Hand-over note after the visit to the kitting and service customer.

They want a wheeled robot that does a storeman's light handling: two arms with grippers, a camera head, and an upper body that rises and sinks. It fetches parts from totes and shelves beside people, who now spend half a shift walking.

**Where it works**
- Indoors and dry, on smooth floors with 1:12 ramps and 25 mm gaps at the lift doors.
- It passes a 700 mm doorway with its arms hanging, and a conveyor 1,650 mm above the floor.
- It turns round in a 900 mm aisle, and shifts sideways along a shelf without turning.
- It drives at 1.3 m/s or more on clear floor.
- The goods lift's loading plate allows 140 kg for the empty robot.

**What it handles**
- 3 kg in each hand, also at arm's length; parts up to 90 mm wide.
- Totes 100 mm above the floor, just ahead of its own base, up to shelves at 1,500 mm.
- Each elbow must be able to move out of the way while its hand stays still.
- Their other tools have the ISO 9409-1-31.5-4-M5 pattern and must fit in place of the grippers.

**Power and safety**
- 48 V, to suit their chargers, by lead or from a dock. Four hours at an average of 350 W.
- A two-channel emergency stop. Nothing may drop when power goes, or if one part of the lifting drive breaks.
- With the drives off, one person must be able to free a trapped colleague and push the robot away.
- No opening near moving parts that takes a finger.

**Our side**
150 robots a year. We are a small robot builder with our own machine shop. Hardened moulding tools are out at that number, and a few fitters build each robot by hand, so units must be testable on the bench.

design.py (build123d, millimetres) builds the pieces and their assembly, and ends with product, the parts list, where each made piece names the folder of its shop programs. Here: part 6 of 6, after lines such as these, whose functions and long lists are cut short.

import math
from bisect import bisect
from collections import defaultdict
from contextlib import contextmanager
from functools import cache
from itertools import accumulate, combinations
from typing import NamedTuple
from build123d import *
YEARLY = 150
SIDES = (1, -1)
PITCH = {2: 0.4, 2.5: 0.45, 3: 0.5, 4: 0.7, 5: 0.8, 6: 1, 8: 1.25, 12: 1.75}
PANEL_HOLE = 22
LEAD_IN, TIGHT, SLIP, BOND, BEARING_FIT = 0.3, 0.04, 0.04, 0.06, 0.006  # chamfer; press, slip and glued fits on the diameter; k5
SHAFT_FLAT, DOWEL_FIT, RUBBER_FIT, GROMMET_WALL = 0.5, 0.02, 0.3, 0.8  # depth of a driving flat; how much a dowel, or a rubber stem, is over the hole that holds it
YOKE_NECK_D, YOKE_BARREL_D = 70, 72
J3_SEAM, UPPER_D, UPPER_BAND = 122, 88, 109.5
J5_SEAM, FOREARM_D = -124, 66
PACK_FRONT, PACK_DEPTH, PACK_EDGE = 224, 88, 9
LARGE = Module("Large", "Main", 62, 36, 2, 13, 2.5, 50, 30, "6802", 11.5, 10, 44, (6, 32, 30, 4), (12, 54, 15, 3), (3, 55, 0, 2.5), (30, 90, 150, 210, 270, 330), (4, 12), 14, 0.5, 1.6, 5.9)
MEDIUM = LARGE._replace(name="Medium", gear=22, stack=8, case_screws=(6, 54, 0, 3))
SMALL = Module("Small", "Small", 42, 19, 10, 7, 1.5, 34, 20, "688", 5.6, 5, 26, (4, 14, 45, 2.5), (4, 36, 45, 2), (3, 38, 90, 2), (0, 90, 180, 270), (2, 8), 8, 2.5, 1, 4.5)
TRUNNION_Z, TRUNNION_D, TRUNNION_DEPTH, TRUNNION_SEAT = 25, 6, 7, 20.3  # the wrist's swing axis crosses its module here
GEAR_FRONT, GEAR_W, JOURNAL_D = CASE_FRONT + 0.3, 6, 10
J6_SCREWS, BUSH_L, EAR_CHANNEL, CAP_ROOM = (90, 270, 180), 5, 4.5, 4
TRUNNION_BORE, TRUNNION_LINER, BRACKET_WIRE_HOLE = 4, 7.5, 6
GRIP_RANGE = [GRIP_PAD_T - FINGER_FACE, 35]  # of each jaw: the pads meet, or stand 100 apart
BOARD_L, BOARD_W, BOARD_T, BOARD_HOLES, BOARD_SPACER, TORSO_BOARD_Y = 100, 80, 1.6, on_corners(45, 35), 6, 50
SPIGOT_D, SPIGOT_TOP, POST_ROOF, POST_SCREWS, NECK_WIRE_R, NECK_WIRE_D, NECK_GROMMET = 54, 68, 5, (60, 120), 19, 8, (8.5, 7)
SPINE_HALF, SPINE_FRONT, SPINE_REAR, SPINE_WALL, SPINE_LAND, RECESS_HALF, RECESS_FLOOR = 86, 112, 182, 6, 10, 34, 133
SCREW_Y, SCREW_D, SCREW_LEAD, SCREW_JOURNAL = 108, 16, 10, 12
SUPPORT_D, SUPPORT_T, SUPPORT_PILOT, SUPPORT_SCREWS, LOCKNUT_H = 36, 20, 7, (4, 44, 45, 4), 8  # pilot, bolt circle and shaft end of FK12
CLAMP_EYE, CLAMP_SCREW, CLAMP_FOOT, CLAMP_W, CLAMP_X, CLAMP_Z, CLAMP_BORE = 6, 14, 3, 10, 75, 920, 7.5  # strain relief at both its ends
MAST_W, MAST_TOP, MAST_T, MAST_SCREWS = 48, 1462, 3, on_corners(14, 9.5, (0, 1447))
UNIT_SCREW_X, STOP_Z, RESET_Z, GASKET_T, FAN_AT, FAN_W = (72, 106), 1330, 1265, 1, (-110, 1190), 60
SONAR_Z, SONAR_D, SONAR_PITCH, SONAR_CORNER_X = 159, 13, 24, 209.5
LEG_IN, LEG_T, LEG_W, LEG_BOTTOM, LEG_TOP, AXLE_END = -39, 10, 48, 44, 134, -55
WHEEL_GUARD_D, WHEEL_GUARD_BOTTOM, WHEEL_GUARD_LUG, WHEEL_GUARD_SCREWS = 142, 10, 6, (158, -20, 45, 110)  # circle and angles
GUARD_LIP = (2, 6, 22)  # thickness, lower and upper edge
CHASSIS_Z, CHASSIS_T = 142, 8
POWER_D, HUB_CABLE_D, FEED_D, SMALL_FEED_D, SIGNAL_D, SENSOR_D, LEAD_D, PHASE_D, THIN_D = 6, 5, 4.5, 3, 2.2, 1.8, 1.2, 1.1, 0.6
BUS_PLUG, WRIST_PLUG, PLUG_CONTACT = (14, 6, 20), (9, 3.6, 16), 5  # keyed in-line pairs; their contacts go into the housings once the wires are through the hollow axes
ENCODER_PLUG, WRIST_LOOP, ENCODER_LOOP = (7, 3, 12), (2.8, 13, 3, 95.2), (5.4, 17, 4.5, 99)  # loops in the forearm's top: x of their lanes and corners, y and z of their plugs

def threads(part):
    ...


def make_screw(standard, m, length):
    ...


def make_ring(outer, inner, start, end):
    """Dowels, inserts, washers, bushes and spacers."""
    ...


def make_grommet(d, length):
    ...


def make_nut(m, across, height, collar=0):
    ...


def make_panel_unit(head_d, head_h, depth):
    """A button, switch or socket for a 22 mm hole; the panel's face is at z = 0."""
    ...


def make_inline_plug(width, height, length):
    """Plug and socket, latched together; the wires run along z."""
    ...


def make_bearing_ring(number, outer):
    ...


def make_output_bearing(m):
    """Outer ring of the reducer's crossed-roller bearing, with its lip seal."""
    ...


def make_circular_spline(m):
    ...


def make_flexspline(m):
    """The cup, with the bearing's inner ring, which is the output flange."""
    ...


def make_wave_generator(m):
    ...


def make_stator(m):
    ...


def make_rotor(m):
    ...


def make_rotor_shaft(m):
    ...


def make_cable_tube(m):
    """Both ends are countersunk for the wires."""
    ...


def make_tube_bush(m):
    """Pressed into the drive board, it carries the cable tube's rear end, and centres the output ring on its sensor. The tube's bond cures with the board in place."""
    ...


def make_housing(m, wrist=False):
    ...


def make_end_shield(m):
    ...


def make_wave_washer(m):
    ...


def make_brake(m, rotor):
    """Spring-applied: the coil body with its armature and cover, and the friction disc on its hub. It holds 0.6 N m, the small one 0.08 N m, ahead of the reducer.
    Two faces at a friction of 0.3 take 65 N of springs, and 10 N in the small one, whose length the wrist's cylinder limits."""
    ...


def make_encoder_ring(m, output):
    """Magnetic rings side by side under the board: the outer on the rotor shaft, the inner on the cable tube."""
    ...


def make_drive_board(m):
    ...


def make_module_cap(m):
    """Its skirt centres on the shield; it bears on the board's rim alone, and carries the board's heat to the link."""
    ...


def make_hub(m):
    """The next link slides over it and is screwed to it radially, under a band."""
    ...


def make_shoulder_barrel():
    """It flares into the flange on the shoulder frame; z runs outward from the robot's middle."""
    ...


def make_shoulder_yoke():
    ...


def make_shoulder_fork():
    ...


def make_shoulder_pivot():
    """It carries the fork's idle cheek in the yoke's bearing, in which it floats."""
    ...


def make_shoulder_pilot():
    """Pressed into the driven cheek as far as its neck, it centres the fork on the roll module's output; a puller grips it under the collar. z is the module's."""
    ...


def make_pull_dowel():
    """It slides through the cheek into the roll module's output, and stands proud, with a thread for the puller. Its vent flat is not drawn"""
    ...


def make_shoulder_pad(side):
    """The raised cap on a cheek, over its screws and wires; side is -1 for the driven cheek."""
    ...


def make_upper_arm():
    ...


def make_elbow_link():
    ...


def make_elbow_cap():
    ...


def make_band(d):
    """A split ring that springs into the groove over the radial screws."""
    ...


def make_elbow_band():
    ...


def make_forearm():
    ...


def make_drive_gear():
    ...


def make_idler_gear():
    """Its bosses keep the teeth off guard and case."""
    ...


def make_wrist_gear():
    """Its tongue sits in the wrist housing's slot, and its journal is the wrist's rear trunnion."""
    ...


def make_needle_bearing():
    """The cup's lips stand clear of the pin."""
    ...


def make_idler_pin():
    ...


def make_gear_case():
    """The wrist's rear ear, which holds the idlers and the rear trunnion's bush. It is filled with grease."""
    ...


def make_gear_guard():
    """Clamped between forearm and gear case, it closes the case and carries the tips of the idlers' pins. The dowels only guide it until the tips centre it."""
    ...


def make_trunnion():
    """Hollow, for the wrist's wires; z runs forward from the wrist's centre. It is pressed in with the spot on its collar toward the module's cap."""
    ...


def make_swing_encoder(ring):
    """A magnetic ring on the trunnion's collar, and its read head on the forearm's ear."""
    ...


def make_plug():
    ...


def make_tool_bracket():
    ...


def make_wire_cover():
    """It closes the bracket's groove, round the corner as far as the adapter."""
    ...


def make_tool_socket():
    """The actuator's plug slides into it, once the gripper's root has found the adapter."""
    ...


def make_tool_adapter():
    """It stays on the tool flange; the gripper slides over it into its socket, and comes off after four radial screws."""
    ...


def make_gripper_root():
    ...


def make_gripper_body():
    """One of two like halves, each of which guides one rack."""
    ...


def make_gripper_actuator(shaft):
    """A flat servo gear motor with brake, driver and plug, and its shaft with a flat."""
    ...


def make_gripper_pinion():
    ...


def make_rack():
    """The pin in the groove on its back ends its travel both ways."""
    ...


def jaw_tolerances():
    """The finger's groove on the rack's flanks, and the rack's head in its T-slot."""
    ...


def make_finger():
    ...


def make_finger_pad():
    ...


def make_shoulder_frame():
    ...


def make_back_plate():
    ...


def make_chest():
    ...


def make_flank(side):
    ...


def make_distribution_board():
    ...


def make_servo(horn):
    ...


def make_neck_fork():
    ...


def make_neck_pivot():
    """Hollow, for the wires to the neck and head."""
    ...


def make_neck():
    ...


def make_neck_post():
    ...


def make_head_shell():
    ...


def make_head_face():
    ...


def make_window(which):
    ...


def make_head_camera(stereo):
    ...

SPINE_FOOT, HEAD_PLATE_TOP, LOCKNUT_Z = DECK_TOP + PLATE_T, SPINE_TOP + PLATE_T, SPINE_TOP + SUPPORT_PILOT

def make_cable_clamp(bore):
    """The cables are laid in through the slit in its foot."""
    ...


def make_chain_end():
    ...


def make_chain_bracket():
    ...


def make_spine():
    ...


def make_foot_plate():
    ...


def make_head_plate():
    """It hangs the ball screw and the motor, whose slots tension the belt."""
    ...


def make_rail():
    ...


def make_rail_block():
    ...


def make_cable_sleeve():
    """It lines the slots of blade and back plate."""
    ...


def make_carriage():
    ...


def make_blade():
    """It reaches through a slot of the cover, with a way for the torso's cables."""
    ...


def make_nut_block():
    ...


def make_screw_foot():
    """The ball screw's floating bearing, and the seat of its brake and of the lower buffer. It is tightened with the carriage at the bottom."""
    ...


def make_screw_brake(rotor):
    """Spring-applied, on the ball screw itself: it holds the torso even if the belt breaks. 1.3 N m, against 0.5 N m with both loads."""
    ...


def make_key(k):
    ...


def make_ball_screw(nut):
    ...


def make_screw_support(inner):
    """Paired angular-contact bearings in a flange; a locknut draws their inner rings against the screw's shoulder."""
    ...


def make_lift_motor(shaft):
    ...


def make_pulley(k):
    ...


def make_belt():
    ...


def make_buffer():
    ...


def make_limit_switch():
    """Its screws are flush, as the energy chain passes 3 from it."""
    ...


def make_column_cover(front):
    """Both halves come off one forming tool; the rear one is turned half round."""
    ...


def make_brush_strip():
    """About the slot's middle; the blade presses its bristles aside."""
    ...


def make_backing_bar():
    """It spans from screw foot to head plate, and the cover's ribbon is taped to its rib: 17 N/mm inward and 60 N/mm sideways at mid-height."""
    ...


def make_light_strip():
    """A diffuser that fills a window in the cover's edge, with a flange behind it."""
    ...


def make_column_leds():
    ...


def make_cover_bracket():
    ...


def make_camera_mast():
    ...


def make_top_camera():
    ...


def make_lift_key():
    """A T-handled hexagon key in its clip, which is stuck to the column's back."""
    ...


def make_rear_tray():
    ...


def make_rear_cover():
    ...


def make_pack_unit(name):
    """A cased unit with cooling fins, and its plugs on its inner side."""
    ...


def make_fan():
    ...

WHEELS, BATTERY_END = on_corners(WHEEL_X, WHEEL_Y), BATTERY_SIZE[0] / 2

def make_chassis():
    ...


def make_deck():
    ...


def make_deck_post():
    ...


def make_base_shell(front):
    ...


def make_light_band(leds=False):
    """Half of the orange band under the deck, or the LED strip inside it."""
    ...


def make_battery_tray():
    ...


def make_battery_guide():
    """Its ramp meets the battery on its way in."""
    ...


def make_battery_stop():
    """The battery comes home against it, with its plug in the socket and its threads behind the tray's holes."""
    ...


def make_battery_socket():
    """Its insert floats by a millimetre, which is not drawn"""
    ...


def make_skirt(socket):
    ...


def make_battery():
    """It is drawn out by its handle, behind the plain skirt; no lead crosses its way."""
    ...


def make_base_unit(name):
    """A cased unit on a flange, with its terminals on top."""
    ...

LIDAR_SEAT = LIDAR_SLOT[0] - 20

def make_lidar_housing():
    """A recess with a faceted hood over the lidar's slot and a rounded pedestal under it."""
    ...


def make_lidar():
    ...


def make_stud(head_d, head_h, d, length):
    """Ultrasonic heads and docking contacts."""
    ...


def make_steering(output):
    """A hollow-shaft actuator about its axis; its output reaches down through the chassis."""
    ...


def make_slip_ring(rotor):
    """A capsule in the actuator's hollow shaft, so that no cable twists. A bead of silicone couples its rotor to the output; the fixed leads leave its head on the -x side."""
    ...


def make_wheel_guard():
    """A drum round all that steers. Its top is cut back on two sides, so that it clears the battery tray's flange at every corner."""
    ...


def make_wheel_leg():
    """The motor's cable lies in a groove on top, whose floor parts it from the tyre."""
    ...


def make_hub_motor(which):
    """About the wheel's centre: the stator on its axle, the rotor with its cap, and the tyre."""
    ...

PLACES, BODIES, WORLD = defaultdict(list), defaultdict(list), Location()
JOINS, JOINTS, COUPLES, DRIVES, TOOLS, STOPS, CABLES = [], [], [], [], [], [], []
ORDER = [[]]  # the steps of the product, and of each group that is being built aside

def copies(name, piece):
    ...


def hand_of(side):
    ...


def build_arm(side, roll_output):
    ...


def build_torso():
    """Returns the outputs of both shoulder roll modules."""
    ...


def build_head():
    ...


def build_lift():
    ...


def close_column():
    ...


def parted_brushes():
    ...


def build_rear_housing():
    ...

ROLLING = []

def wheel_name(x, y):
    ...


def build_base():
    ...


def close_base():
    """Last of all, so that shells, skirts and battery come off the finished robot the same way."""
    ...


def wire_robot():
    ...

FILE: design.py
def build_robot():
    build_base()
    build_lift()
    close_column()
    outputs = build_torso()
    build_head()
    for side, output in zip(SIDES, outputs):
        build_arm(side, output)
    build_rear_housing()
    close_base()
    wire_robot()


ALU, CAST_ALU, SHEET_ALU = "aluminium 6061-T6", "aluminium A356", "aluminium 5052-H32"
SHAFT_STEEL, ALLOY_STEEL, GEAR_STEEL, BEARING_STEEL, STAINLESS = "steel C45", "alloy steel 42CrMo4", "case-hardening steel 16MnCr5", "bearing steel 100Cr6", "stainless steel 304"
GREY, DARK_GREY, BASE_GREY, BLACK, ORANGE = "#8a898e paint", "#55565a paint", "#68676c paint", "#161616 plastic", "#f0ac78 plastic"
BRIGHT, ANODISED_BLACK = "aluminium", "#2a2a2a anodised aluminium"
LARGE_MOTOR = "frameless servo motor 50 x 13, 48 V 6.5 A, 0.52 N m rated, 1.5 N m peak, 7000 rpm unloaded"
MEDIUM_MOTOR = "frameless servo motor 50 x 8, 48 V 3.8 A, 0.3 N m rated, 0.9 N m peak, 7000 rpm unloaded"
SMALL_MOTOR = "frameless servo motor 34 x 7, 48 V 1.5 A, 0.1 N m rated, 0.25 N m peak, 8000 rpm unloaded"
LARGE_REDUCER = "strain wave reducer unit size 17, long cup, 100:1, with crossed-roller output bearing and lip seal, 36 N m, 70 N m peak"
MEDIUM_REDUCER = "strain wave reducer unit size 17, short cup, 100:1, with crossed-roller output bearing and lip seal, 20 N m, 37 N m peak"
SMALL_REDUCER = "strain wave reducer unit size 11, 100:1, with crossed-roller output bearing and lip seal, 7 N m, 11 N m peak"
BRAKE = "thin spring-applied brake 48 x 14, 0.6 N m, 24 V 7 W"
SMALL_BRAKE = "ultra-thin spring-applied brake 33 x 8, 0.08 N m, 24 V 3 W"
SCREW_BRAKE = "spring-applied brake 48, 1.3 N m, 24 V 8 W"
GRIP_ACTUATOR = "flat servo gear motor 42 with brake, encoder, CAN driver and plug, 24 to 48 V, 25 W, 1.25 N m, 115 rpm"
SERVO = "serial bus servo 51 x 21.4 x 40, 24 V, 2 N m, 4 N m stall"
LINEAR_GUIDE = "linear guide, 20 mm profile rail 900 long with ball blocks and long-term lubrication units"
BALL_SCREW = "ball screw 16 x 10 with flanged nut and long-term lubrication unit, ends machined, the upper one with a 5 mm hexagon socket"
SCREW_SUPPORT = "flanged ball screw support 12 x 36, paired angular-contact bearings"
LIFT_MOTOR = "servo motor 60 mm, 48 V 400 W, 1.27 N m, 3000 rpm, with brake and absolute encoder"
STEERING = "hollow-shaft steering actuator 66, planetary 36:1, 48 V 60 W, 12 N m, CAN driver, absolute encoder"
SLIP_RING = "capsule slip ring 22 x 52 with flange, 3 ways of 10 A (20 A peak) and 8 of 2 A, 60 V"
HUB_MOTOR = "hub motor 120 mm with tyre, encoder and spring-applied brake of 2.5 N m, 48 V 125 W, 5 N m"


def thread(male, d, pitch, start, end):
    return {"male": male, "d": d, "pitch": pitch, "from": [0, 0, start], "to": [0, 0, end]}


def made(folder, material, finish, **more):
    return {"folder": folder, "material": material, "finish": finish, **more}


def bought(name, grams, finish, **more):
    return {"bought": name, "grams": grams, "finish": finish, **more}


if __name__ == "__main__":
    build_robot()
    assembly = Compound(children=[
        *copies("Large housing", make_housing(LARGE)),  # Large housing
        *copies("Medium housing", make_housing(MEDIUM)),  # Medium housing
        *copies("Small housing", make_housing(SMALL)),  # Small housing
        *copies("Wrist housing", make_housing(SMALL, wrist=True)),  # Wrist housing
        *copies("Large rotor shaft", make_rotor_shaft(LARGE)),  # Large rotor shaft
        *copies("Medium rotor shaft", make_rotor_shaft(MEDIUM)),  # Medium rotor shaft
        *copies("Small rotor shaft", make_rotor_shaft(SMALL)),  # Small rotor shaft
        *copies("Large cable tube", make_cable_tube(LARGE)),  # Large cable tube
        *copies("Medium cable tube", make_cable_tube(MEDIUM)),  # Medium cable tube
        *copies("Small cable tube", make_cable_tube(SMALL)),  # Small cable tube
        *copies("Main tube bush", make_tube_bush(MEDIUM)),  # Main tube bush
        *copies("Small tube bush", make_tube_bush(SMALL)),  # Small tube bush
        *copies("Main end shield", make_end_shield(MEDIUM)),  # Main end shield
        *copies("Small end shield", make_end_shield(SMALL)),  # Small end shield
        *copies("Main module cap", make_module_cap(MEDIUM)),  # Main module cap
        *copies("Small module cap", make_module_cap(SMALL)),  # Small module cap
        *copies("Main drive board", make_drive_board(MEDIUM)),  # Main drive board
        *copies("Small drive board", make_drive_board(SMALL)),  # Small drive board
        *copies("Shoulder hub", make_hub(LARGE)),  # Shoulder hub
        *copies("Forearm hub", make_hub(SMALL)),  # Forearm hub
        *copies("Large stator", make_stator(LARGE)),  # Large stator
        *copies("Large rotor", make_rotor(LARGE)),  # Large rotor
        *copies("Medium stator", make_stator(MEDIUM)),  # Medium stator
        *copies("Medium rotor", make_rotor(MEDIUM)),  # Medium rotor
        *copies("Small stator", make_stator(SMALL)),  # Small stator
        *copies("Small rotor", make_rotor(SMALL)),  # Small rotor
        *copies("Large output bearing", make_output_bearing(LARGE)),  # Large output bearing
        *copies("Large circular spline", make_circular_spline(LARGE)),  # Large circular spline
        *copies("Large flexspline", make_flexspline(LARGE)),  # Large flexspline
        *copies("Large wave generator", make_wave_generator(LARGE)),  # Large wave generator
        *copies("Medium output bearing", make_output_bearing(MEDIUM)),  # Medium output bearing
        *copies("Medium circular spline", make_circular_spline(MEDIUM)),  # Medium circular spline
        *copies("Medium flexspline", make_flexspline(MEDIUM)),  # Medium flexspline
        *copies("Medium wave generator", make_wave_generator(MEDIUM)),  # Medium wave generator
        *copies("Small output bearing", make_output_bearing(SMALL)),  # Small output bearing
        *copies("Small circular spline", make_circular_spline(SMALL)),  # Small circular spline
        *copies("Small flexspline", make_flexspline(SMALL)),  # Small flexspline
        *copies("Small wave generator", make_wave_generator(SMALL)),  # Small wave generator
        *copies("Bearing 6802 inner", make_bearing_ring("6802", outer=False)),  # Bearing 6802 inner
        *copies("Bearing 6802 outer", make_bearing_ring("6802", outer=True)),  # Bearing 6802 outer
        *copies("Bearing 688 inner", make_bearing_ring("688", outer=False)),  # Bearing 688 inner
        *copies("Bearing 688 outer", make_bearing_ring("688", outer=True)),  # Bearing 688 outer
        *copies("Main wave washer", make_wave_washer(MEDIUM)),  # Main wave washer
        *copies("Small wave washer", make_wave_washer(SMALL)),  # Small wave washer
        *copies("Brake", make_brake(MEDIUM, rotor=False)),  # Brake
        *copies("Brake disc", make_brake(MEDIUM, rotor=True)),  # Brake disc
        *copies("Small brake", make_brake(SMALL, rotor=False)),  # Small brake
        *copies("Small brake disc", make_brake(SMALL, rotor=True)),  # Small brake disc
        *copies("Main motor encoder ring", make_encoder_ring(MEDIUM, output=False)),  # Main motor encoder ring
        *copies("Main output encoder ring", make_encoder_ring(MEDIUM, output=True)),  # Main output encoder ring
        *copies("Small motor encoder ring", make_encoder_ring(SMALL, output=False)),  # Small motor encoder ring
        *copies("Small output encoder ring", make_encoder_ring(SMALL, output=True)),  # Small output encoder ring
        *copies("Shoulder barrel", make_shoulder_barrel()),  # Shoulder barrel
        *copies("Shoulder yoke", make_shoulder_yoke()),  # Shoulder yoke
        *copies("Shoulder fork", make_shoulder_fork()),  # Shoulder fork
        *copies("Shoulder pivot", make_shoulder_pivot()),  # Shoulder pivot
        *copies("Shoulder pilot", make_shoulder_pilot()),  # Shoulder pilot
        *copies("Pull dowel", make_pull_dowel()),  # Pull dowel
        *copies("Drive side pad", make_shoulder_pad(-1)),  # Drive side pad
        *copies("Pivot side pad", make_shoulder_pad(1)),  # Pivot side pad
        *copies("Upper arm", make_upper_arm()),  # Upper arm
        *copies("Elbow link", make_elbow_link()),  # Elbow link
        *copies("Elbow cap", make_elbow_cap()),  # Elbow cap
        *copies("Forearm", make_forearm()),  # Forearm
        *copies("Shoulder band", make_band(YOKE_NECK_D)),  # Shoulder band
        *copies("Upper arm band", make_band(UPPER_D - 0.4)),  # Upper arm band
        *copies("Forearm band", make_band(FOREARM_D)),  # Forearm band
        *copies("Elbow band", make_elbow_band()),  # Elbow band

        *copies("Drive gear", make_drive_gear()),  # Drive gear
        *copies("Idler gear", make_idler_gear()),  # Idler gear
        *copies("Wrist gear", make_wrist_gear()),  # Wrist gear
        *copies("Idler pin", make_idler_pin()),  # Idler pin
        *copies("Needle bearing", make_needle_bearing()),  # Needle bearing
        *copies("Gear case", make_gear_case()),  # Gear case
        *copies("Gear guard", make_gear_guard()),  # Gear guard
        *copies("Trunnion", make_trunnion()),  # Trunnion
        *copies("Trunnion liner", make_ring(TRUNNION_BORE - BOND, TRUNNION_BORE - 0.7, -TRUNNION_LINER, 0)),  # Trunnion liner
        *copies("Trunnion bush", make_ring(TRUNNION_D + 2 + TIGHT, TRUNNION_D, 0, BUSH_L)),  # Trunnion bush
        *copies("Journal bush", make_ring(JOURNAL_D + 2 + TIGHT, JOURNAL_D, 0, BUSH_L)),  # Journal bush
        *copies("Plug", make_plug()),  # Plug
        *copies("Swing encoder ring", make_swing_encoder(ring=True)),  # Swing encoder ring
        *copies("Swing encoder head", make_swing_encoder(ring=False)),  # Swing encoder head
        *copies("Bus plug", make_inline_plug(*BUS_PLUG)),  # Bus plug
        *copies("Wrist plug", make_inline_plug(*WRIST_PLUG)),  # Wrist plug
        *copies("Encoder plug", make_inline_plug(*ENCODER_PLUG)),  # Encoder plug
        *copies("Tool bracket", make_tool_bracket()),  # Tool bracket
        *copies("Wire cover", make_wire_cover()),  # Wire cover
        *copies("Tool adapter", make_tool_adapter()),  # Tool adapter
        *copies("Tool socket", make_tool_socket()),  # Tool socket
        *copies("Gripper root", make_gripper_root()),  # Gripper root
        *copies("Gripper body", make_gripper_body()),  # Gripper body
        *copies("Gripper actuator", make_gripper_actuator(shaft=False)),  # Gripper actuator
        *copies("Gripper shaft", make_gripper_actuator(shaft=True)),  # Gripper shaft
        *copies("Gripper pinion", make_gripper_pinion()),  # Gripper pinion
        *copies("Rack", make_rack()),  # Rack
        *copies("Finger", make_finger()),  # Finger
        *copies("Finger pad", make_finger_pad()),  # Finger pad
        *copies("Shoulder frame", make_shoulder_frame()),  # Shoulder frame
        *copies("Back plate", make_back_plate()),  # Back plate
        *copies("Chest", make_chest()),  # Chest
        *copies("Left flank", make_flank(1)),  # Left flank
        *copies("Right flank", make_flank(-1)),  # Right flank
        *copies("Distribution board", make_distribution_board()),  # Distribution board
        *copies("Board spacer", make_ring(6, 3.2, 0, BOARD_SPACER)),  # Board spacer
        *copies("Neck fork", make_neck_fork()),  # Neck fork
        *copies("Neck pivot", make_neck_pivot()),  # Neck pivot
        *copies("Neck", make_neck()),  # Neck
        *copies("Neck post", make_neck_post()),  # Neck post
        *copies("Neck grommet", make_ring(NECK_GROMMET[0] - BOND, NECK_GROMMET[1], 0, POST_ROOF)),  # Neck grommet
        *copies("Neck servo", make_servo(horn=False)),  # Neck servo
        *copies("Servo horn", make_servo(horn=True)),  # Servo horn
        *copies("Head shell", make_head_shell()),  # Head shell
        *copies("Face", make_head_face()),  # Face
        *copies("Visor", make_window("visor")),  # Visor
        *copies("Brow window", make_window("brow")),  # Brow window
        *copies("Eye window", make_window("eye")),  # Eye window
        *copies("Stereo camera", make_head_camera(stereo=True)),  # Stereo camera
        *copies("Depth camera", make_head_camera(stereo=False)),  # Depth camera
        *copies("Spine", make_spine()),  # Spine
        *copies("Foot plate", make_foot_plate()),  # Foot plate
        *copies("Head plate", make_head_plate()),  # Head plate
        *copies("Carriage", make_carriage()),  # Carriage
        *copies("Blade", make_blade()),  # Blade
        *copies("Cable sleeve", make_cable_sleeve()),  # Cable sleeve
        *copies("Nut block", make_nut_block()),  # Nut block
        *copies("Screw foot", make_screw_foot()),  # Screw foot
        *copies("Screw brake", make_screw_brake(rotor=False)),  # Screw brake
        *copies("Screw brake disc", make_screw_brake(rotor=True)),  # Screw brake disc
        *copies("Rail", make_rail()),  # Rail
        *copies("Rail block", make_rail_block()),  # Rail block
        *copies("Ball screw", make_ball_screw(nut=False)),  # Ball screw
        *copies("Ball nut", make_ball_screw(nut=True)),  # Ball nut
        *copies("Screw support", make_screw_support(inner=False)),  # Screw support
        *copies("Support sleeve", make_screw_support(inner=True)),  # Support sleeve
        *copies("Locknut", make_nut(SCREW_JOURNAL, 19, LOCKNUT_H)),  # Locknut
        *copies("Cable clamp", make_cable_clamp(CLAMP_BORE)),  # Cable clamp
        *copies("Chain end", make_chain_end()),  # Chain end
        *copies("Chain bracket", make_chain_bracket()),  # Chain bracket
        *copies("Brush strip", make_brush_strip()),  # Brush strip
        *copies("Bearing 6001 inner", make_bearing_ring("6001", outer=False)),  # Bearing 6001 inner
        *copies("Bearing 6001 outer", make_bearing_ring("6001", outer=True)),  # Bearing 6001 outer
        *copies("Lift motor", make_lift_motor(shaft=False)),  # Lift motor
        *copies("Lift motor shaft", make_lift_motor(shaft=True)),  # Lift motor shaft
        *copies("Screw pulley", make_pulley(0)),  # Screw pulley
        *copies("Motor pulley", make_pulley(1)),  # Motor pulley
        *copies("Screw key", make_key(0)),  # Screw key
        *copies("Motor key", make_key(1)),  # Motor key
        *copies("Belt", make_belt()),  # Belt
        *copies("Buffer", make_buffer()),  # Buffer
        *copies("Limit switch", make_limit_switch()),  # Limit switch
        *copies("Cover bracket", make_cover_bracket()),  # Cover bracket
        *copies("Backing bar", make_backing_bar()),  # Backing bar
        *copies("Front column cover", make_column_cover(front=True)),  # Front column cover
        *copies("Rear column cover", make_column_cover(front=False)),  # Rear column cover
        *copies("Light strip", make_light_strip()),  # Light strip
        *copies("Column LED strip", make_column_leds()),  # Column LED strip
        *copies("Camera mast", make_camera_mast()),  # Camera mast
        *copies("Top camera", make_top_camera()),  # Top camera
        *copies("Lift key", make_lift_key()),  # Lift key
        *copies("Tray spacer", make_ring(12, 5.3, 0, PACK_FRONT - SPINE_REAR)),  # Tray spacer
        *copies("Rear tray", make_rear_tray()),  # Rear tray
        *copies("Rear cover", make_rear_cover()),  # Rear cover
        *copies("Computer", make_pack_unit("Computer")),  # Computer
        *copies("USB hub", make_pack_unit("USB hub")),  # USB hub
        *copies("Lift driver", make_pack_unit("Lift driver")),  # Lift driver
        *copies("Ethernet switch", make_pack_unit("Ethernet switch")),  # Ethernet switch
        *copies("Arm controller", make_pack_unit("Arm controller")),  # Arm controller
        *copies("Fan", make_fan()),  # Fan
        *copies("Stop button", make_panel_unit(40, 28, 40)),  # Stop button
        *copies("Reset button", make_panel_unit(28, 3, 28)),  # Reset button
        *copies("Release button", make_panel_unit(28, 3, 28)),  # Release button
        *copies("Button gasket", make_ring(PANEL_HOLE + 6, PANEL_HOLE, -1.2 * GASKET_T, 0)),  # Button gasket
        *copies("Panel nut", make_nut(PANEL_HOLE, 27, 5)),  # Panel nut
        *copies("Chassis", make_chassis()),  # Chassis
        *copies("Deck", make_deck()),  # Deck
        *copies("Deck post", make_deck_post()),  # Deck post
        *copies("Front shell", make_base_shell(front=True)),  # Front shell
        *copies("Rear shell", make_base_shell(front=False)),  # Rear shell
        *copies("Socket skirt", make_skirt(socket=True)),  # Socket skirt
        *copies("Plain skirt", make_skirt(socket=False)),  # Plain skirt
        *copies("Light band", make_light_band()),  # Light band
        *copies("Base LED strip", make_light_band(leds=True)),  # Base LED strip
        *copies("Battery tray", make_battery_tray()),  # Battery tray
        *copies("Battery guide", make_battery_guide()),  # Battery guide
        *copies("Battery stop", make_battery_stop()),  # Battery stop
        *copies("Battery socket", make_battery_socket()),  # Battery socket
        *copies("Battery", make_battery()),  # Battery
        *copies("Wheel driver", make_base_unit("Wheel driver")),  # Wheel driver
        *copies("Base controller", make_base_unit("Base controller")),  # Base controller
        *copies("Contactor", make_base_unit("Contactor")),  # Contactor
        *copies("Converter", make_base_unit("Converter")),  # Converter
        *copies("Fuse holder", make_base_unit("Fuse holder")),  # Fuse holder
        *copies("Converter fuse", make_base_unit("Converter fuse")),  # Converter fuse
        *copies("Charge diode", make_base_unit("Charge diode")),  # Charge diode
        *copies("Precharge unit", make_base_unit("Precharge unit")),  # Precharge unit
        *copies("Safety relay", make_base_unit("Safety relay")),  # Safety relay
        *copies("Dock diode", make_base_unit("Dock diode")),  # Dock diode
        *copies("Release converter", make_base_unit("Release converter")),  # Release converter
        *copies("Release relay", make_base_unit("Release relay")),  # Release relay
        *copies("Main switch", make_panel_unit(28, 14, 32)),  # Main switch
        *copies("Charging socket", make_panel_unit(44, 3, 28)),  # Charging socket
        *copies("Lidar housing", make_lidar_housing()),  # Lidar housing
        *copies("Lidar", make_lidar()),  # Lidar
        *copies("Lidar spacer", make_ring(8, 3.2, 0, CHASSIS_Z - LIDAR_SEAT)),  # Lidar spacer
        *copies("Ultrasonic head", make_stud(14.5, 0.8, SONAR_D + RUBBER_FIT, 18)),  # Ultrasonic head
        *copies("Docking contact", make_stud(8, 10, 5.9, 10)),  # Docking contact
        *copies("Steering actuator", make_steering(output=False)),  # Steering actuator
        *copies("Steering output", make_steering(output=True)),  # Steering output
        *copies("Slip ring", make_slip_ring(rotor=False)),  # Slip ring
        *copies("Slip ring rotor", make_slip_ring(rotor=True)),  # Slip ring rotor
        *copies("Wheel leg", make_wheel_leg()),  # Wheel leg
        *copies("Leg clamp", make_cable_clamp(HUB_CABLE_D)),  # Leg clamp
        *copies("Hub motor stator", make_hub_motor("stator")),  # Hub motor stator
        *copies("Hub motor rotor", make_hub_motor("rotor")),  # Hub motor rotor
        *copies("Tyre", make_hub_motor("tyre")),  # Tyre
        *copies("Wheel guard", make_wheel_guard()),  # Wheel guard
        *copies("Guard lip", make_ring(WHEEL_GUARD_D + 2 * GUARD_LIP[0], WHEEL_GUARD_D + BOND, *GUARD_LIP[1:])),  # Guard lip
        *copies("Axle nut", make_nut(12, 18, 10.8, collar=3.6)),  # Axle nut
        *copies("Button screw M3x5", make_screw("ISO7380", 3, 5)),  # Button screw M3x5
        *copies("Button screw M4x12", make_screw("ISO7380", 4, 12)),  # Button screw M4x12
        *copies("Button screw M4x8", make_screw("ISO7380", 4, 8)),  # Button screw M4x8
        *copies("Cap screw M2.5x10", make_screw("ISO4762", 2.5, 10)),  # Cap screw M2.5x10
        *copies("Cap screw M2.5x12", make_screw("ISO4762", 2.5, 12)),  # Cap screw M2.5x12
        *copies("Cap screw M2.5x30", make_screw("ISO4762", 2.5, 30)),  # Cap screw M2.5x30
        *copies("Cap screw M2.5x6", make_screw("ISO4762", 2.5, 6)),  # Cap screw M2.5x6
        *copies("Cap screw M2.5x8", make_screw("ISO4762", 2.5, 8)),  # Cap screw M2.5x8
        *copies("Cap screw M2x16", make_screw("ISO4762", 2, 16)),  # Cap screw M2x16
        *copies("Cap screw M2x20", make_screw("ISO4762", 2, 20)),  # Cap screw M2x20
        *copies("Cap screw M3x10", make_screw("ISO4762", 3, 10)),  # Cap screw M3x10
        *copies("Cap screw M3x12", make_screw("ISO4762", 3, 12)),  # Cap screw M3x12
        *copies("Cap screw M3x16", make_screw("ISO4762", 3, 16)),  # Cap screw M3x16
        *copies("Cap screw M3x20", make_screw("ISO4762", 3, 20)),  # Cap screw M3x20
        *copies("Cap screw M3x30", make_screw("ISO4762", 3, 30)),  # Cap screw M3x30
        *copies("Cap screw M3x35", make_screw("ISO4762", 3, 35)),  # Cap screw M3x35
        *copies("Cap screw M3x6", make_screw("ISO4762", 3, 6)),  # Cap screw M3x6
        *copies("Cap screw M3x60", make_screw("ISO4762", 3, 60)),  # Cap screw M3x60
        *copies("Cap screw M3x8", make_screw("ISO4762", 3, 8)),  # Cap screw M3x8
        *copies("Cap screw M4x10", make_screw("ISO4762", 4, 10)),  # Cap screw M4x10
        *copies("Cap screw M4x12", make_screw("ISO4762", 4, 12)),  # Cap screw M4x12
        *copies("Cap screw M4x16", make_screw("ISO4762", 4, 16)),  # Cap screw M4x16
        *copies("Cap screw M4x30", make_screw("ISO4762", 4, 30)),  # Cap screw M4x30
        *copies("Cap screw M4x6", make_screw("ISO4762", 4, 6)),  # Cap screw M4x6
        *copies("Cap screw M4x8", make_screw("ISO4762", 4, 8)),  # Cap screw M4x8
        *copies("Cap screw M5x12", make_screw("ISO4762", 5, 12)),  # Cap screw M5x12
        *copies("Cap screw M5x16", make_screw("ISO4762", 5, 16)),  # Cap screw M5x16
        *copies("Cap screw M5x20", make_screw("ISO4762", 5, 20)),  # Cap screw M5x20
        *copies("Cap screw M5x50", make_screw("ISO4762", 5, 50)),  # Cap screw M5x50
        *copies("Cap screw M6x10", make_screw("ISO4762", 6, 10)),  # Cap screw M6x10
        *copies("Cap screw M6x12", make_screw("ISO4762", 6, 12)),  # Cap screw M6x12
        *copies("Cap screw M6x20", make_screw("ISO4762", 6, 20)),  # Cap screw M6x20
        *copies("Cap screw M6x40", make_screw("ISO4762", 6, 40)),  # Cap screw M6x40
        *copies("Cap screw M6x50", make_screw("ISO4762", 6, 50)),  # Cap screw M6x50
        *copies("Cap screw M8x30", make_screw("ISO4762", 8, 30)),  # Cap screw M8x30
        *copies("Cap screw M8x35", make_screw("ISO4762", 8, 35)),  # Cap screw M8x35
        *copies("Cap screw M8x90", make_screw("ISO4762", 8, 90)),  # Cap screw M8x90
        *copies("Countersunk screw M3x10", make_screw("ISO10642", 3, 10)),  # Countersunk screw M3x10
        *copies("Countersunk screw M3x16", make_screw("ISO10642", 3, 16)),  # Countersunk screw M3x16
        *copies("Countersunk screw M3x6", make_screw("ISO10642", 3, 6)),  # Countersunk screw M3x6
        *copies("Countersunk screw M3x8", make_screw("ISO10642", 3, 8)),  # Countersunk screw M3x8
        *copies("Countersunk screw M4x12", make_screw("ISO10642", 4, 12)),  # Countersunk screw M4x12
        *copies("Countersunk screw M4x16", make_screw("ISO10642", 4, 16)),  # Countersunk screw M4x16
        *copies("Countersunk screw M4x8", make_screw("ISO10642", 4, 8)),  # Countersunk screw M4x8
        *copies("Countersunk screw M5x16", make_screw("ISO10642", 5, 16)),  # Countersunk screw M5x16
        *copies("Countersunk screw M8x35", make_screw("ISO10642", 8, 35)),  # Countersunk screw M8x35
        *copies("Dowel 2x8", make_ring(2, 0, 0, 8)),  # Dowel 2x8
        *copies("Dowel 3x12", make_ring(3, 0, 0, 12)),  # Dowel 3x12
        *copies("Dowel 3x6", make_ring(3, 0, 0, 6)),  # Dowel 3x6
        *copies("Dowel 4x12", make_ring(4, 0, 0, 12)),  # Dowel 4x12
        *copies("Dowel 5x10", make_ring(5, 0, 0, 10)),  # Dowel 5x10
        *copies("Dowel 5x20", make_ring(5, 0, 0, 20)),  # Dowel 5x20
        *copies("Dowel 5x40", make_ring(5, 0, 0, 40)),  # Dowel 5x40
        *copies("Grommet 12x10", make_grommet(12, 10)),  # Grommet 12x10
        *copies("Grommet 12x6", make_grommet(12, 6)),  # Grommet 12x6
        *copies("Grommet 14x5", make_grommet(14, 5)),  # Grommet 14x5
        *copies("Grommet 14x8", make_grommet(14, 8)),  # Grommet 14x8
        *copies("Grommet 20x10", make_grommet(20, 10)),  # Grommet 20x10
        *copies("Grommet 22x20", make_grommet(22, 20)),  # Grommet 22x20
        *copies("Grommet 22x8", make_grommet(22, 8)),  # Grommet 22x8
        *copies("Grommet 6x3", make_grommet(6, 3)),  # Grommet 6x3
        *copies("Grommet 7x4", make_grommet(7, 4)),  # Grommet 7x4
        *copies("Grommet 8x8", make_grommet(8, 8)),  # Grommet 8x8
        *copies("Insert M3x5", make_ring(4, 3, -5, 0)),  # Insert M3x5
        *copies("Insert M4x6", make_ring(5, 4, -6, 0)),  # Insert M4x6
        *copies("Set screw M4x6", make_screw("ISO4026", 4, 6)),  # Set screw M4x6
    ])

    pieces = {
        "Large housing": made("large_housing", ALU, BRIGHT),
        "Medium housing": made("medium_housing", ALU, BRIGHT),
        "Small housing": made("small_housing", ALU, BRIGHT),
        "Wrist housing": made("wrist_housing", ALU, BRIGHT),
        "Large rotor shaft": made("large_rotor_shaft", SHAFT_STEEL, "steel"),
        "Medium rotor shaft": made("medium_rotor_shaft", SHAFT_STEEL, "steel"),
        "Small rotor shaft": made("small_rotor_shaft", SHAFT_STEEL, "steel"),
        "Large cable tube": made("large_cable_tube", STAINLESS, "stainless steel"),
        "Medium cable tube": made("medium_cable_tube", STAINLESS, "stainless steel"),
        "Small cable tube": made("small_cable_tube", STAINLESS, "stainless steel"),
        "Main tube bush": bought("plain bush 10 x 11 x 2.6, bearing plastic", 0.06, "white plastic", material="POM"),
        "Small tube bush": bought("plain bush 5 x 6 x 2, bearing plastic", 0.03, "white plastic", material="POM"),
        "Main end shield": made("main_end_shield", ALU, BRIGHT),
        "Small end shield": made("small_end_shield", ALU, BRIGHT),
        "Main module cap": made("main_module_cap", ALU, BRIGHT),
        "Small module cap": made("small_module_cap", ALU, BRIGHT),
        "Main drive board": made("main_drive_board", "FR4", "green plastic"),
        "Small drive board": made("small_drive_board", "FR4", "green plastic"),
        "Shoulder hub": made("shoulder_hub", ALU, BRIGHT),
        "Forearm hub": made("forearm_hub", ALU, BRIGHT),
        "Large stator": bought(LARGE_MOTOR, 95, "copper"),
        "Large rotor": bought(LARGE_MOTOR, 40, "steel"),
        "Medium stator": bought(MEDIUM_MOTOR, 62, "copper"),
        "Medium rotor": bought(MEDIUM_MOTOR, 25, "steel"),
        "Small stator": bought(SMALL_MOTOR, 28, "copper"),
        "Small rotor": bought(SMALL_MOTOR, 11, "steel"),
        "Large output bearing": bought(LARGE_REDUCER, 105, "steel", threads=threads(make_output_bearing(LARGE))),
        "Large circular spline": bought(LARGE_REDUCER, 190, "steel"),
        "Large flexspline": bought(LARGE_REDUCER, 125, "blackened steel", threads=threads(make_flexspline(LARGE))),
        "Large wave generator": bought(LARGE_REDUCER, 42, "steel"),
        "Medium output bearing": bought(MEDIUM_REDUCER, 105, "blackened steel"),
        "Medium circular spline": bought(MEDIUM_REDUCER, 95, "blackened steel"),
        "Medium flexspline": bought(MEDIUM_REDUCER, 110, "blackened steel", threads=threads(make_flexspline(MEDIUM))),
        "Medium wave generator": bought(MEDIUM_REDUCER, 42, "steel"),
        "Small output bearing": bought(SMALL_REDUCER, 58, BRIGHT, threads=threads(make_output_bearing(SMALL))),
        "Small circular spline": bought(SMALL_REDUCER, 36, BRIGHT),
        "Small flexspline": bought(SMALL_REDUCER, 38, "blackened steel", threads=threads(make_flexspline(SMALL))),
        "Small wave generator": bought(SMALL_REDUCER, 14, "steel"),
        "Bearing 6802 inner": {"bought": "BEARING 6802"},
        "Bearing 6802 outer": {"bought": "BEARING 6802"},
        "Bearing 688 inner": {"bought": "BEARING 688"},
        "Bearing 688 outer": {"bought": "BEARING 688"},
        "Main wave washer": bought("bearing preload wave washer for a 24 mm seat", 0.3, "steel", material="spring steel"),
        "Small wave washer": bought("bearing preload wave washer for a 16 mm seat", 0.2, "steel", material="spring steel"),
        "Brake": bought(BRAKE, 112, "blackened steel", threads=threads(make_brake(MEDIUM, rotor=False))),
        "Brake disc": bought(BRAKE, 16, "steel"),
        "Small brake": bought(SMALL_BRAKE, 28, "blackened steel"),
        "Small brake disc": bought(SMALL_BRAKE, 2, "steel"),
        "Main motor encoder ring": bought("magnetic encoder ring 32 x 15, 32 pole pairs", 6, "blackened steel"),
        "Main output encoder ring": bought("magnetic absolute encoder ring 21 x 10", 2, "blackened steel"),
        "Small motor encoder ring": bought("magnetic encoder ring 25 x 8, 16 pole pairs", 4, "blackened steel"),
        "Small output encoder ring": bought("magnetic absolute encoder ring 14 x 5", 1, "blackened steel"),
        "Shoulder barrel": made("shoulder_barrel", ALU, GREY),
        "Shoulder yoke": made("shoulder_yoke", CAST_ALU, GREY),
        "Shoulder fork": made("shoulder_fork", CAST_ALU, GREY),
        "Shoulder pivot": made("shoulder_pivot", STAINLESS, "stainless steel"),
        "Shoulder pilot": made("shoulder_pilot", SHAFT_STEEL, "steel"),
        "Pull dowel": bought("undersize dowel pin 3.96 x 16 with a vent flat and an M2.5 thread for pulling", 1.4, "steel"),
        "Drive side pad": made("drive_side_pad", "PA12", GREY),
        "Pivot side pad": made("pivot_side_pad", "PA12", GREY),
        "Upper arm": made("upper_arm", CAST_ALU, GREY),
        "Elbow link": made("elbow_link", CAST_ALU, GREY),
        "Elbow cap": made("elbow_cap", "PA12", GREY),
        "Forearm": made("forearm", CAST_ALU, GREY),
        "Shoulder band": made("shoulder_band", "PA12", BLACK, flexible=True),
        "Upper arm band": made("upper_arm_band", "PA12", BLACK, flexible=True),
        "Forearm band": made("forearm_band", "PA12", BLACK, flexible=True),
        "Elbow band": made("elbow_band", "PA12", BLACK, flexible=True),
        "Drive gear": made("drive_gear", GEAR_STEEL, "steel"),
        "Idler gear": made("idler_gear", GEAR_STEEL, "steel"),
        "Wrist gear": made("wrist_gear", GEAR_STEEL, "steel"),
        "Idler pin": made("idler_pin", BEARING_STEEL, "steel"),
        "Needle bearing": bought("drawn cup needle bearing HK0808, 8 x 12 x 8, 2.6 kN static", 2.7, "steel"),
        "Gear case": made("gear_case", ALU, GREY),
        "Gear guard": made("gear_guard", STAINLESS, "stainless steel"),
        "Trunnion": made("trunnion", SHAFT_STEEL, "steel"),
        "Trunnion liner": bought("cable bushing 3.3 x 4 x 7.5", 0.1, "white plastic", material="PA6"),
        "Trunnion bush": bought("plain bush 6 x 8 x 5, sintered bronze", 0.8, "bronze", material="sintered bronze"),
        "Journal bush": bought("plain bush 10 x 12 x 5, sintered bronze", 1.2, "bronze", material="sintered bronze"),
        "Plug": bought("blanking plug 3.6 mm", 0.1, "black rubber", material="rubber"),
        "Swing encoder ring": bought("magnetic pole ring 8 x 14 x 1.4", 0.7, "blackened steel"),
        "Swing encoder head": bought("off-axis magnetic read head with lead, absolute, 14 bit, SPI, 3.3 V 0.04 W", 0.3, BLACK),
        "Bus plug": bought("keyed in-line plug and socket, 2 poles 48 V 15 A and 2 for CAN", 3, BLACK),
        "Wrist plug": bought("keyed in-line plug and socket, 4 poles, 48 V 5 A", 0.8, BLACK),
        "Encoder plug": bought("keyed in-line plug and socket, 5 poles, 30 V 1 A", 0.4, BLACK),
        "Tool bracket": made("tool_bracket", "aluminium 6063-T6", BRIGHT),
        "Wire cover": made("wire_cover", "PA12", "#c4c5c8 paint"),
        "Tool adapter": made("tool_adapter", ALU, ANODISED_BLACK),
        "Tool socket": bought("keyed push-fit socket 11 mm, 4 poles, 48 V 5 A", 1.5, BLACK),
        "Gripper root": made("gripper_root", ALU, ANODISED_BLACK),
        "Gripper body": made("gripper_body", ALU, ANODISED_BLACK),
        "Gripper actuator": bought(GRIP_ACTUATOR, 130, "steel", threads=threads(make_gripper_actuator(shaft=False))),
        "Gripper shaft": bought(GRIP_ACTUATOR, 5, "steel"),
        "Gripper pinion": made("gripper_pinion", ALLOY_STEEL, "steel"),
        "Rack": made("rack", ALLOY_STEEL, "blackened steel"),
        "Finger": made("finger", ALU, ANODISED_BLACK),
        "Finger pad": made("finger_pad", "rubber NBR", "black rubber"),
        "Shoulder frame": made("shoulder_frame", ALU, ANODISED_BLACK),
        "Back plate": made("back_plate", ALU, GREY),
        "Chest": made("chest", "resin", GREY),
        "Left flank": made("left_flank", "resin", GREY),
        "Right flank": made("right_flank", "resin", GREY),
        "Distribution board": made("distribution_board", "FR4", "green plastic"),
        "Board spacer": bought("spacer 3.2 x 6 x 6", 1, "brass", material="brass C360"),
        "Neck fork": made("neck_fork", ALU, ANODISED_BLACK),
        "Neck pivot": made("neck_pivot", STAINLESS, "stainless steel"),
        "Neck": made("neck", "PA12", GREY),
        "Neck post": made("neck_post", ALU, ANODISED_BLACK),
        "Neck grommet": bought("cable bushing 7 x 8.5 x 5", 0.1, "white plastic", material="PA6"),
        "Neck servo": bought(SERVO, 70, BLACK, threads=threads(make_servo(horn=False))),
        "Servo horn": bought(SERVO, 6, BRIGHT, threads=threads(make_servo(horn=True))),
        "Head shell": made("head_shell", "PA12", GREY),
        "Face": made("face", "resin", GREY),
        "Visor": made("visor", "acrylic", BLACK),
        "Brow window": made("brow_window", "acrylic", BLACK),
        "Eye window": made("eye_window", "acrylic", "#46464a plastic"),
        "Stereo camera": bought("stereo camera module, 60 mm baseline, USB 5 V 1.5 W", 35, BLACK),
        "Depth camera": bought("depth camera module 87 x 58 deg, 0.3 to 3 m, USB 5 V 2 W", 25, BLACK),
        "Spine": made("spine", "aluminium 6063-T6", "#141414 anodised aluminium"),
        "Foot plate": made("foot_plate", ALU, ANODISED_BLACK),
        "Head plate": made("head_plate", ALU, ANODISED_BLACK),
        "Carriage": made("carriage", ALU, ANODISED_BLACK),
        "Blade": made("blade", "mild steel S235", "blackened steel"),
        "Cable sleeve": made("cable_sleeve", "PA12", BLACK),
        "Nut block": made("nut_block", ALU, ANODISED_BLACK),
        "Screw foot": made("screw_foot", ALU, ANODISED_BLACK),
        "Screw brake": bought(SCREW_BRAKE, 240, "blackened steel"),
        "Screw brake disc": bought(SCREW_BRAKE, 25, "steel"),
        "Rail": bought(LINEAR_GUIDE, 1990, "steel"),
        "Rail block": bought(LINEAR_GUIDE, 300, "steel", threads=threads(make_rail_block())),
        "Ball screw": bought(BALL_SCREW, 1380, "steel", threads=[thread(True, SCREW_JOURNAL, 1, LOCKNUT_Z - 2, LOCKNUT_Z + LOCKNUT_H)]),
        "Ball nut": bought(BALL_SCREW, 230, "steel"),
        "Screw support": bought(SCREW_SUPPORT, 210, "blackened steel"),
        "Support sleeve": bought(SCREW_SUPPORT, 45, "steel"),
        "Locknut": bought("self-locking bearing nut M12 x 1", 12, "blackened steel", threads=[thread(False, SCREW_JOURNAL, 1, 0, LOCKNUT_H)]),
        "Cable clamp": bought("cable clamp 7 mm for an M4 screw", 1.5, BLACK, material="PA6"),
        "Chain end": bought("end piece of an energy chain 10 x 10 inside, radius 38", 2, BLACK, material="PA6"),
        "Chain bracket": made("chain_bracket", SHEET_ALU, BRIGHT),
        "Brush strip": bought("self-adhesive strip brush 12 mm, nylon bristles", 12, "#0a0a0a plastic", material="PA6", flexible=True),
        "Bearing 6001 inner": {"bought": "BEARING 6001"},
        "Bearing 6001 outer": {"bought": "BEARING 6001"},
        "Lift motor": bought(LIFT_MOTOR, 1450, "black paint", threads=threads(make_lift_motor(shaft=False))),
        "Lift motor shaft": bought(LIFT_MOTOR, 300, "steel"),
        "Screw pulley": bought("timing pulley HTD 5M, 36 teeth, 15 wide, with hub, bore 10 with keyway", 130, BRIGHT, threads=threads(make_pulley(0)), material=ALU),
        "Motor pulley": bought("timing pulley HTD 5M, 18 teeth, 15 wide, with hub, bore 14 with keyway", 105, "steel", threads=threads(make_pulley(1))),
        "Screw key": bought("parallel key DIN 6885 A 3 x 3 x 20", 1.4, "steel"),
        "Motor key": bought("parallel key DIN 6885 A 5 x 5 x 20", 3.7, "steel"),
        "Belt": bought("timing belt HTD 355-5M-15", 20, "black rubber", material="rubber"),
        "Buffer": bought("rubber buffer 16 x 20 with M5 stud", 8, "black rubber", material="rubber", threads=[thread(True, 5, PITCH[5], 0, -10)]),
        "Limit switch": bought("inductive limit switch on its bracket, range 3 mm, 24 V 10 mA", 20, BLACK),
        "Cover bracket": made("cover_bracket", "PA12", BLACK),
        "Backing bar": made("backing_bar", "mild steel S235", "blackened steel"),
        "Front column cover": made("front_column_cover", "ABS", DARK_GREY),
        "Rear column cover": made("rear_column_cover", "ABS", DARK_GREY),
        "Light strip": made("light_strip", "resin", ORANGE),
        "Column LED strip": bought("LED strip 8 x 150, amber, 24 V 0.7 W", 2, "white plastic"),
        "Camera mast": made("camera_mast", SHEET_ALU, BRIGHT),
        "Top camera": bought("wide-angle camera 120 deg, USB 5 V 1 W", 70, "#3a3a3c plastic", threads=threads(make_top_camera())),
        "Lift key": bought("T-handled hexagon key 5 x 150 in a self-adhesive clip", 90, BLACK),
        "Tray spacer": bought("spacer 5.3 x 12 x 42", 10, BRIGHT, material=ALU),
        "Rear tray": made("rear_tray", SHEET_ALU, BASE_GREY),
        "Rear cover": made("rear_cover", "ABS", BASE_GREY),
        "Computer": bought("embedded computer 275 TOPS, 64 GB, 1 TB, Wi-Fi, 24 V 60 W", 1100, ANODISED_BLACK, threads=threads(make_pack_unit("Computer"))),
        "USB hub": bought("USB hub, 4 ports, and a servo bus with its own supply inlet, 24 V 1 W", 60, BLACK, threads=threads(make_pack_unit("USB hub"))),
        "Lift driver": bought("servo driver 48 V, 10 A, 30 A peak, CAN, brake output with a 24 V release input, dynamic brake that shorts the motor without supply", 300, ANODISED_BLACK, threads=threads(make_pack_unit("Lift driver"))),
        "Ethernet switch": bought("Ethernet switch, 5 ports, 24 V 3 W", 180, BLACK, threads=threads(make_pack_unit("Ethernet switch"))),
        "Arm controller": bought("motion controller, Ethernet to CAN FD, 24 V 4 W", 220, ANODISED_BLACK, threads=threads(make_pack_unit("Arm controller"))),
        "Fan": bought("fan 60 x 15, 24 V 2 W", 35, BLACK, threads=threads(make_fan())),
        "Stop button": bought("emergency stop button 22 mm, twist release, 2 NC, 24 V 3 A", 60, "#c0281e plastic", threads=[thread(True, PANEL_HOLE, 1, 0, -14)]),
        "Reset button": bought("flush push button 22 mm, 1 NO, 24 V 3 A", 30, "#2b5fa8 plastic", threads=[thread(True, PANEL_HOLE, 1, 0, -14)]),
        "Release button": bought("flush push button 22 mm, momentary, 2 NO, 24 V 3 A", 30, "#d9b310 plastic", threads=[thread(True, PANEL_HOLE, 1, 0, -14)]),
        "Button gasket": bought("panel gasket 22 x 28 x 1.2, NBR", 0.3, "black rubber", material="rubber"),
        "Panel nut": bought("panel nut M22 x 1", 6, "steel", threads=[thread(False, PANEL_HOLE, 1, 0, 5)]),
        "Chassis": made("chassis", "mild steel S235", "black paint"),
        "Deck": made("deck", ALU, BASE_GREY),
        "Deck post": made("deck_post", ALU, BRIGHT),
        "Front shell": made("front_shell", SHEET_ALU, BASE_GREY),
        "Rear shell": made("rear_shell", SHEET_ALU, BASE_GREY),
        "Socket skirt": made("socket_skirt", "steel DC01", BASE_GREY),
        "Plain skirt": made("plain_skirt", "steel DC01", BASE_GREY),
        "Light band": made("light_band", "acrylic", ORANGE),
        "Base LED strip": bought("LED strip 5 x 1000, amber, 24 V 4.8 W", 10, "white plastic"),
        "Battery tray": made("battery_tray", "steel DC01", DARK_GREY),
        "Battery guide": made("battery_guide", "PA12", "white plastic"),
        "Battery stop": made("battery_stop", "steel DC01", DARK_GREY),

        "Battery socket": bought("blind-mate battery socket, 2 poles, 48 V 75 A", 45, BLACK),
        "Battery": bought("LiFePO4 battery pack 48 V 41 Ah, 60 A, with protection board, thermistor, handle and blind-mate plug", 19000, "#2c2e33 paint", threads=threads(make_battery())),
        "Wheel driver": bought("dual hub motor driver 48 V, 2 x 5 A, 15 A peak, CAN, brake outputs with a 24 V release input", 350, ANODISED_BLACK),
        "Base controller": bought("base controller with inertial unit, Ethernet, CAN, sonar inputs, 24 V 8 W", 200, BLACK),
        "Contactor": bought("DC contactor 48 V 60 A, makes 500 A, coil 24 V 2 W with suppressor", 190, BLACK),
        "Converter": bought("DC-DC converter 48 V to 24 V 6 A and 5 V 6 A", 220, BRIGHT),
        "Fuse holder": bought("fuse holder with fuse 58 V 40 A", 40, BLACK),
        "Converter fuse": bought("fuse holder with fuse 58 V 5 A", 20, BLACK),
        "Charge diode": bought("blocking diode module 100 V 30 A with fuse 58 V 20 A", 60, BLACK),
        "Precharge unit": bought("precharge relay with resistor 22 ohm 25 W, 48 V 5 A, coil 24 V 0.5 W", 70, BLACK),
        "Safety relay": bought("safety relay, two channels, monitored reset and feedback, 1 undelayed contact, 3 contacts delayed 1 s, 1 break contact, 24 V 3 W", 200, "#d9b310 plastic"),
        "Dock diode": bought("blocking diode module 100 V 30 A with fuse 58 V 15 A", 60, BLACK),
        "Release converter": bought("DC-DC converter 48 V to 24 V 6 A, with input fuse 5 A and enable input", 200, BRIGHT),
        "Release relay": bought("changeover relay 58 V 30 A, coil 24 V 1.5 W with suppressor", 45, BLACK),
        "Main switch": bought("battery main switch 22 mm, 48 V 50 A", 60, BLACK, threads=[thread(True, PANEL_HOLE, 1, 0, -14)]),
        "Charging socket": bought("charging socket 22 mm with cap, 58 V 20 A", 40, BLACK, threads=[thread(True, PANEL_HOLE, 1, 0, -14)]),
        "Lidar housing": made("lidar_housing", "resin", "#7c7c80 paint"),
        "Lidar": bought("scanning lidar 12 m, 5 V 1.5 W", 45, BLACK),
        "Lidar spacer": bought("spacer 3.2 x 8 x 50", 6, BRIGHT, material=ALU),
        "Ultrasonic head": bought("ultrasonic sensor head 13 mm in a rubber sleeve, 5 V 0.05 W", 6, "black rubber", material="rubber"),
        "Docking contact": bought("sprung docking contact 58 V 15 A", 6, "blackened steel"),
        "Steering actuator": bought(STEERING, 780, ANODISED_BLACK, threads=threads(make_steering(output=False))),
        "Steering output": bought(STEERING, 270, "steel", threads=threads(make_steering(output=True))),
        "Slip ring": bought(SLIP_RING, 28, BLACK),
        "Slip ring rotor": bought(SLIP_RING, 12, BLACK),
        "Wheel leg": made("wheel_leg", "aluminium 6063-T6", ANODISED_BLACK),
        "Leg clamp": bought("cable clamp 5 mm for an M4 screw", 1.2, BLACK, material="PA6"),
        "Hub motor stator": bought(HUB_MOTOR, 1150, "blackened steel", threads=[{"male": True, "d": 12, "pitch": PITCH[12], "from": [LEG_IN + LEG_T, 0, 0], "to": [AXLE_END, 0, 0]}]),
        "Hub motor rotor": bought(HUB_MOTOR, 950, "#48494c paint"),
        "Tyre": bought(HUB_MOTOR, 210, "#4d4e52 rubber", material="rubber"),
        "Wheel guard": made("wheel_guard", "PA12", BLACK),
        "Guard lip": bought("self-adhesive rubber strip 2 x 16 x 450", 17, "black rubber", material="rubber"),
        "Axle nut": {"bought": "ISO7040 M12"},
        "Button screw M3x5": {"bought": "ISO7380 M3x5"},
        "Button screw M4x12": {"bought": "ISO7380 M4x12"},
        "Button screw M4x8": {"bought": "ISO7380 M4x8"},
        "Cap screw M2.5x10": {"bought": "ISO4762 M2.5x10"},
        "Cap screw M2.5x12": {"bought": "ISO4762 M2.5x12"},
        "Cap screw M2.5x30": {"bought": "ISO4762 M2.5x30"},
        "Cap screw M2.5x6": {"bought": "ISO4762 M2.5x6"},
        "Cap screw M2.5x8": {"bought": "ISO4762 M2.5x8"},
        "Cap screw M2x16": {"bought": "ISO4762 M2x16"},
        "Cap screw M2x20": {"bought": "ISO4762 M2x20"},
        "Cap screw M3x10": {"bought": "ISO4762 M3x10"},
        "Cap screw M3x12": {"bought": "ISO4762 M3x12"},
        "Cap screw M3x16": {"bought": "ISO4762 M3x16"},
        "Cap screw M3x20": {"bought": "ISO4762 M3x20"},
        "Cap screw M3x30": {"bought": "ISO4762 M3x30"},
        "Cap screw M3x35": {"bought": "ISO4762 M3x35"},
        "Cap screw M3x6": {"bought": "ISO4762 M3x6"},
        "Cap screw M3x60": {"bought": "ISO4762 M3x60"},
        "Cap screw M3x8": {"bought": "ISO4762 M3x8"},
        "Cap screw M4x10": {"bought": "ISO4762 M4x10"},
        "Cap screw M4x12": {"bought": "ISO4762 M4x12"},
        "Cap screw M4x16": {"bought": "ISO4762 M4x16"},
        "Cap screw M4x30": {"bought": "ISO4762 M4x30"},
        "Cap screw M4x6": {"bought": "ISO4762 M4x6"},
        "Cap screw M4x8": {"bought": "ISO4762 M4x8"},
        "Cap screw M5x12": {"bought": "ISO4762 M5x12"},
        "Cap screw M5x16": {"bought": "ISO4762 M5x16"},
        "Cap screw M5x20": {"bought": "ISO4762 M5x20"},
        "Cap screw M5x50": {"bought": "ISO4762 M5x50"},
        "Cap screw M6x10": {"bought": "ISO4762 M6x10"},
        "Cap screw M6x12": {"bought": "ISO4762 M6x12"},
        "Cap screw M6x20": {"bought": "ISO4762 M6x20"},
        "Cap screw M6x40": {"bought": "ISO4762 M6x40"},
        "Cap screw M6x50": {"bought": "ISO4762 M6x50"},
        "Cap screw M8x30": {"bought": "ISO4762 M8x30"},
        "Cap screw M8x35": {"bought": "ISO4762 M8x35"},
        "Cap screw M8x90": {"bought": "ISO4762 M8x90"},
        "Countersunk screw M3x10": {"bought": "ISO10642 M3x10"},
        "Countersunk screw M3x16": {"bought": "ISO10642 M3x16"},
        "Countersunk screw M3x6": {"bought": "ISO10642 M3x6"},
        "Countersunk screw M3x8": {"bought": "ISO10642 M3x8"},
        "Countersunk screw M4x12": {"bought": "ISO10642 M4x12"},
        "Countersunk screw M4x16": {"bought": "ISO10642 M4x16"},
        "Countersunk screw M4x8": {"bought": "ISO10642 M4x8"},
        "Countersunk screw M5x16": {"bought": "ISO10642 M5x16"},
        "Countersunk screw M8x35": {"bought": "ISO10642 M8x35"},
        "Dowel 2x8": {"bought": "ISO2338 2x8"},
        "Dowel 3x12": {"bought": "ISO2338 3x12"},
        "Dowel 3x6": {"bought": "ISO2338 3x6"},
        "Dowel 4x12": {"bought": "ISO2338 4x12"},
        "Dowel 5x10": {"bought": "ISO2338 5x10"},
        "Dowel 5x20": {"bought": "ISO2338 5x20"},
        "Dowel 5x40": {"bought": "ISO2338 5x40"},
        "Grommet 12x10": bought("sleeve grommet 12 x 10", 0.4, "black rubber", material="rubber"),
        "Grommet 12x6": bought("sleeve grommet 12 x 6", 0.2, "black rubber", material="rubber"),
        "Grommet 14x5": bought("sleeve grommet 14 x 5", 0.2, "black rubber", material="rubber"),
        "Grommet 14x8": bought("sleeve grommet 14 x 8", 0.3, "black rubber", material="rubber"),
        "Grommet 20x10": bought("sleeve grommet 20 x 10", 0.6, "black rubber", material="rubber"),
        "Grommet 22x20": bought("sleeve grommet 22 x 20", 1.3, "black rubber", material="rubber"),
        "Grommet 22x8": bought("sleeve grommet 22 x 8", 0.5, "black rubber", material="rubber"),
        "Grommet 6x3": bought("sleeve grommet 6 x 3", 0.1, "black rubber", material="rubber"),
        "Grommet 7x4": bought("sleeve grommet 7 x 4", 0.1, "black rubber", material="rubber"),
        "Grommet 8x8": bought("sleeve grommet 8 x 8", 0.2, "black rubber", material="rubber"),
        "Insert M3x5": {"bought": "INSERT M3x5"},
        "Insert M4x6": {"bought": "INSERT M4x6"},
        "Set screw M4x6": {"bought": "ISO4026 M4x6"},
    }

    both = lambda **angles: {f"{hand_of(side)} {name.replace('_', ' ')}": angle for name, angle in angles.items() for side in SIDES}
    steering = lambda angle: {f"{wheel_name(*at)} steering": angle for at in WHEELS}
    product = {
        "name": "Wheeled dual-arm lift robot", "yearly": YEARLY, "pieces": pieces,
        "bodies": dict(BODIES), "joins": JOINS, "joints": JOINTS, "couples": COUPLES, "stops": STOPS, "bends": parted_brushes(), "drives": DRIVES, "tools": TOOLS,
        "rolls": {"along": [0, -1, 0], "wheels": ROLLING}, "tolerances": jaw_tolerances(),
        # Supply. 48 V: battery 41 Ah, 60 A > blind-mate socket > fuse 40 A > main switch > two contactors in series > base distribution board (40 A): one outlet of 25 A, three of 20 A and four of 10 A, in blade fuse holders of 30 A.
        # The second contactor closes once the precharge unit across it has filled the drives' capacitors through 22 ohm.
        # Charging: socket > its blocking diode and fuse 20 A, and docking contacts > their own diode and fuse 15 A; both > main fuse > battery. Neither the battery nor the other inlet makes an inlet live.
        # 24 V 6 A and 5 V 6 A: fuse 5 A and converter, ahead of the contactors, for computer, controllers, safety relay, hub, fan, lights and sensors.
        # In the rear housing 24 V runs from unit to unit in the sheaths of the data cables
        # Stop: both channels of the button > safety relay, whose undelayed contact has the controllers ramp all drives down, and which after 1 s opens both contactors and the neck servos' 24 V.
        # Without 48 V the brakes of all arm joints, grippers, lift and wheels close. The reset button restarts only if both contactors had opened.
        # Brake release, with the drives off: main fuse (battery or charger, ahead of the main switch) > release converter, 24 V 6 A, enabled only while the safety relay is off and a button is held > three buttons.
        # Wheels and lift: their buttons feed the drivers' release inputs (1 A, 0.7 A). Arms: the button's relay lays the torso's feed on the 24 V (3.4 A), and a board or gripper that starts on 24 V only opens its brake.
        # A released arm or lift bears only with its own weight (the lift 320 N), sinks slowly against its shorted windings, and can be raised by hand.
        # Wheels: hub motor, brake and encoder > cable clamped to the leg > slip ring in the steering axis > wheel driver (15 A peak); each steering actuator has its own driver and outlet of 10 A.
        # Lift: motor, both brakes, encoder and both limit switches > lift driver (30 A peak), fed from the base board.
        # Arms: base board (25 A) > release relay > energy chain > torso board, 10 A an arm > 48 V and CAN from drive to drive through the hollow axes, with an in-line plug between them > tool socket > the gripper's own driver.
        # Each arm's controller keeps its draw under 9 A: a joint gives its rated torque up to half its top speed. A fuse of 5 A on each small board guards the thinner wires after it.
        # Each drive board (13 A peak in the phases, which is 70 N m at the shoulder; the small one 3.75 A) runs its motor and its 24 V brake (chopped from 48 V) by short leads, and reads both encoder rings from its underside.
        # Neck servos and head cameras > energy chain > USB hub; top camera and fan > computer; both lidars and all sonars > base controller; all meet at the Ethernet switch.
        # The plug at each end of a CAN line holds its 120 ohm terminator, which is not drawn
        "cables": CABLES,
        "order": ORDER[0],
        "show": [{"move": {"roll": 300, **both(shoulder_pitch=20, shoulder_roll=12, elbow=80, grip=GRIP_RANGE[1]), "neck pitch": 25}, "seconds": 1.5},
                 {"move": {"lift": -400, **both(shoulder_pitch=45, elbow=35, wrist_bend=10), "neck pitch": 40}, "seconds": 1.5},
                 {"move": both(grip=GRIP_RANGE[0] / 2), "seconds": 0.5},
                 {"move": {"lift": -50, **both(shoulder_pitch=30, shoulder_roll=40, arm_twist=30, elbow=90, forearm_twist=90, wrist_swing=35, wrist_bend=-30), "neck pitch": 0, "neck yaw": 45}, "seconds": 2},
                 {"move": {**steering(90), **both(shoulder_roll=15, arm_twist=0, forearm_twist=0, wrist_swing=0, wrist_bend=0), "neck yaw": -45}, "seconds": 1.5}],
        "spec": {"size": [595, None, MAST_TOP], "grams": 131000, "volts": 48, "watts": 350, "run_hours": 4},
    }
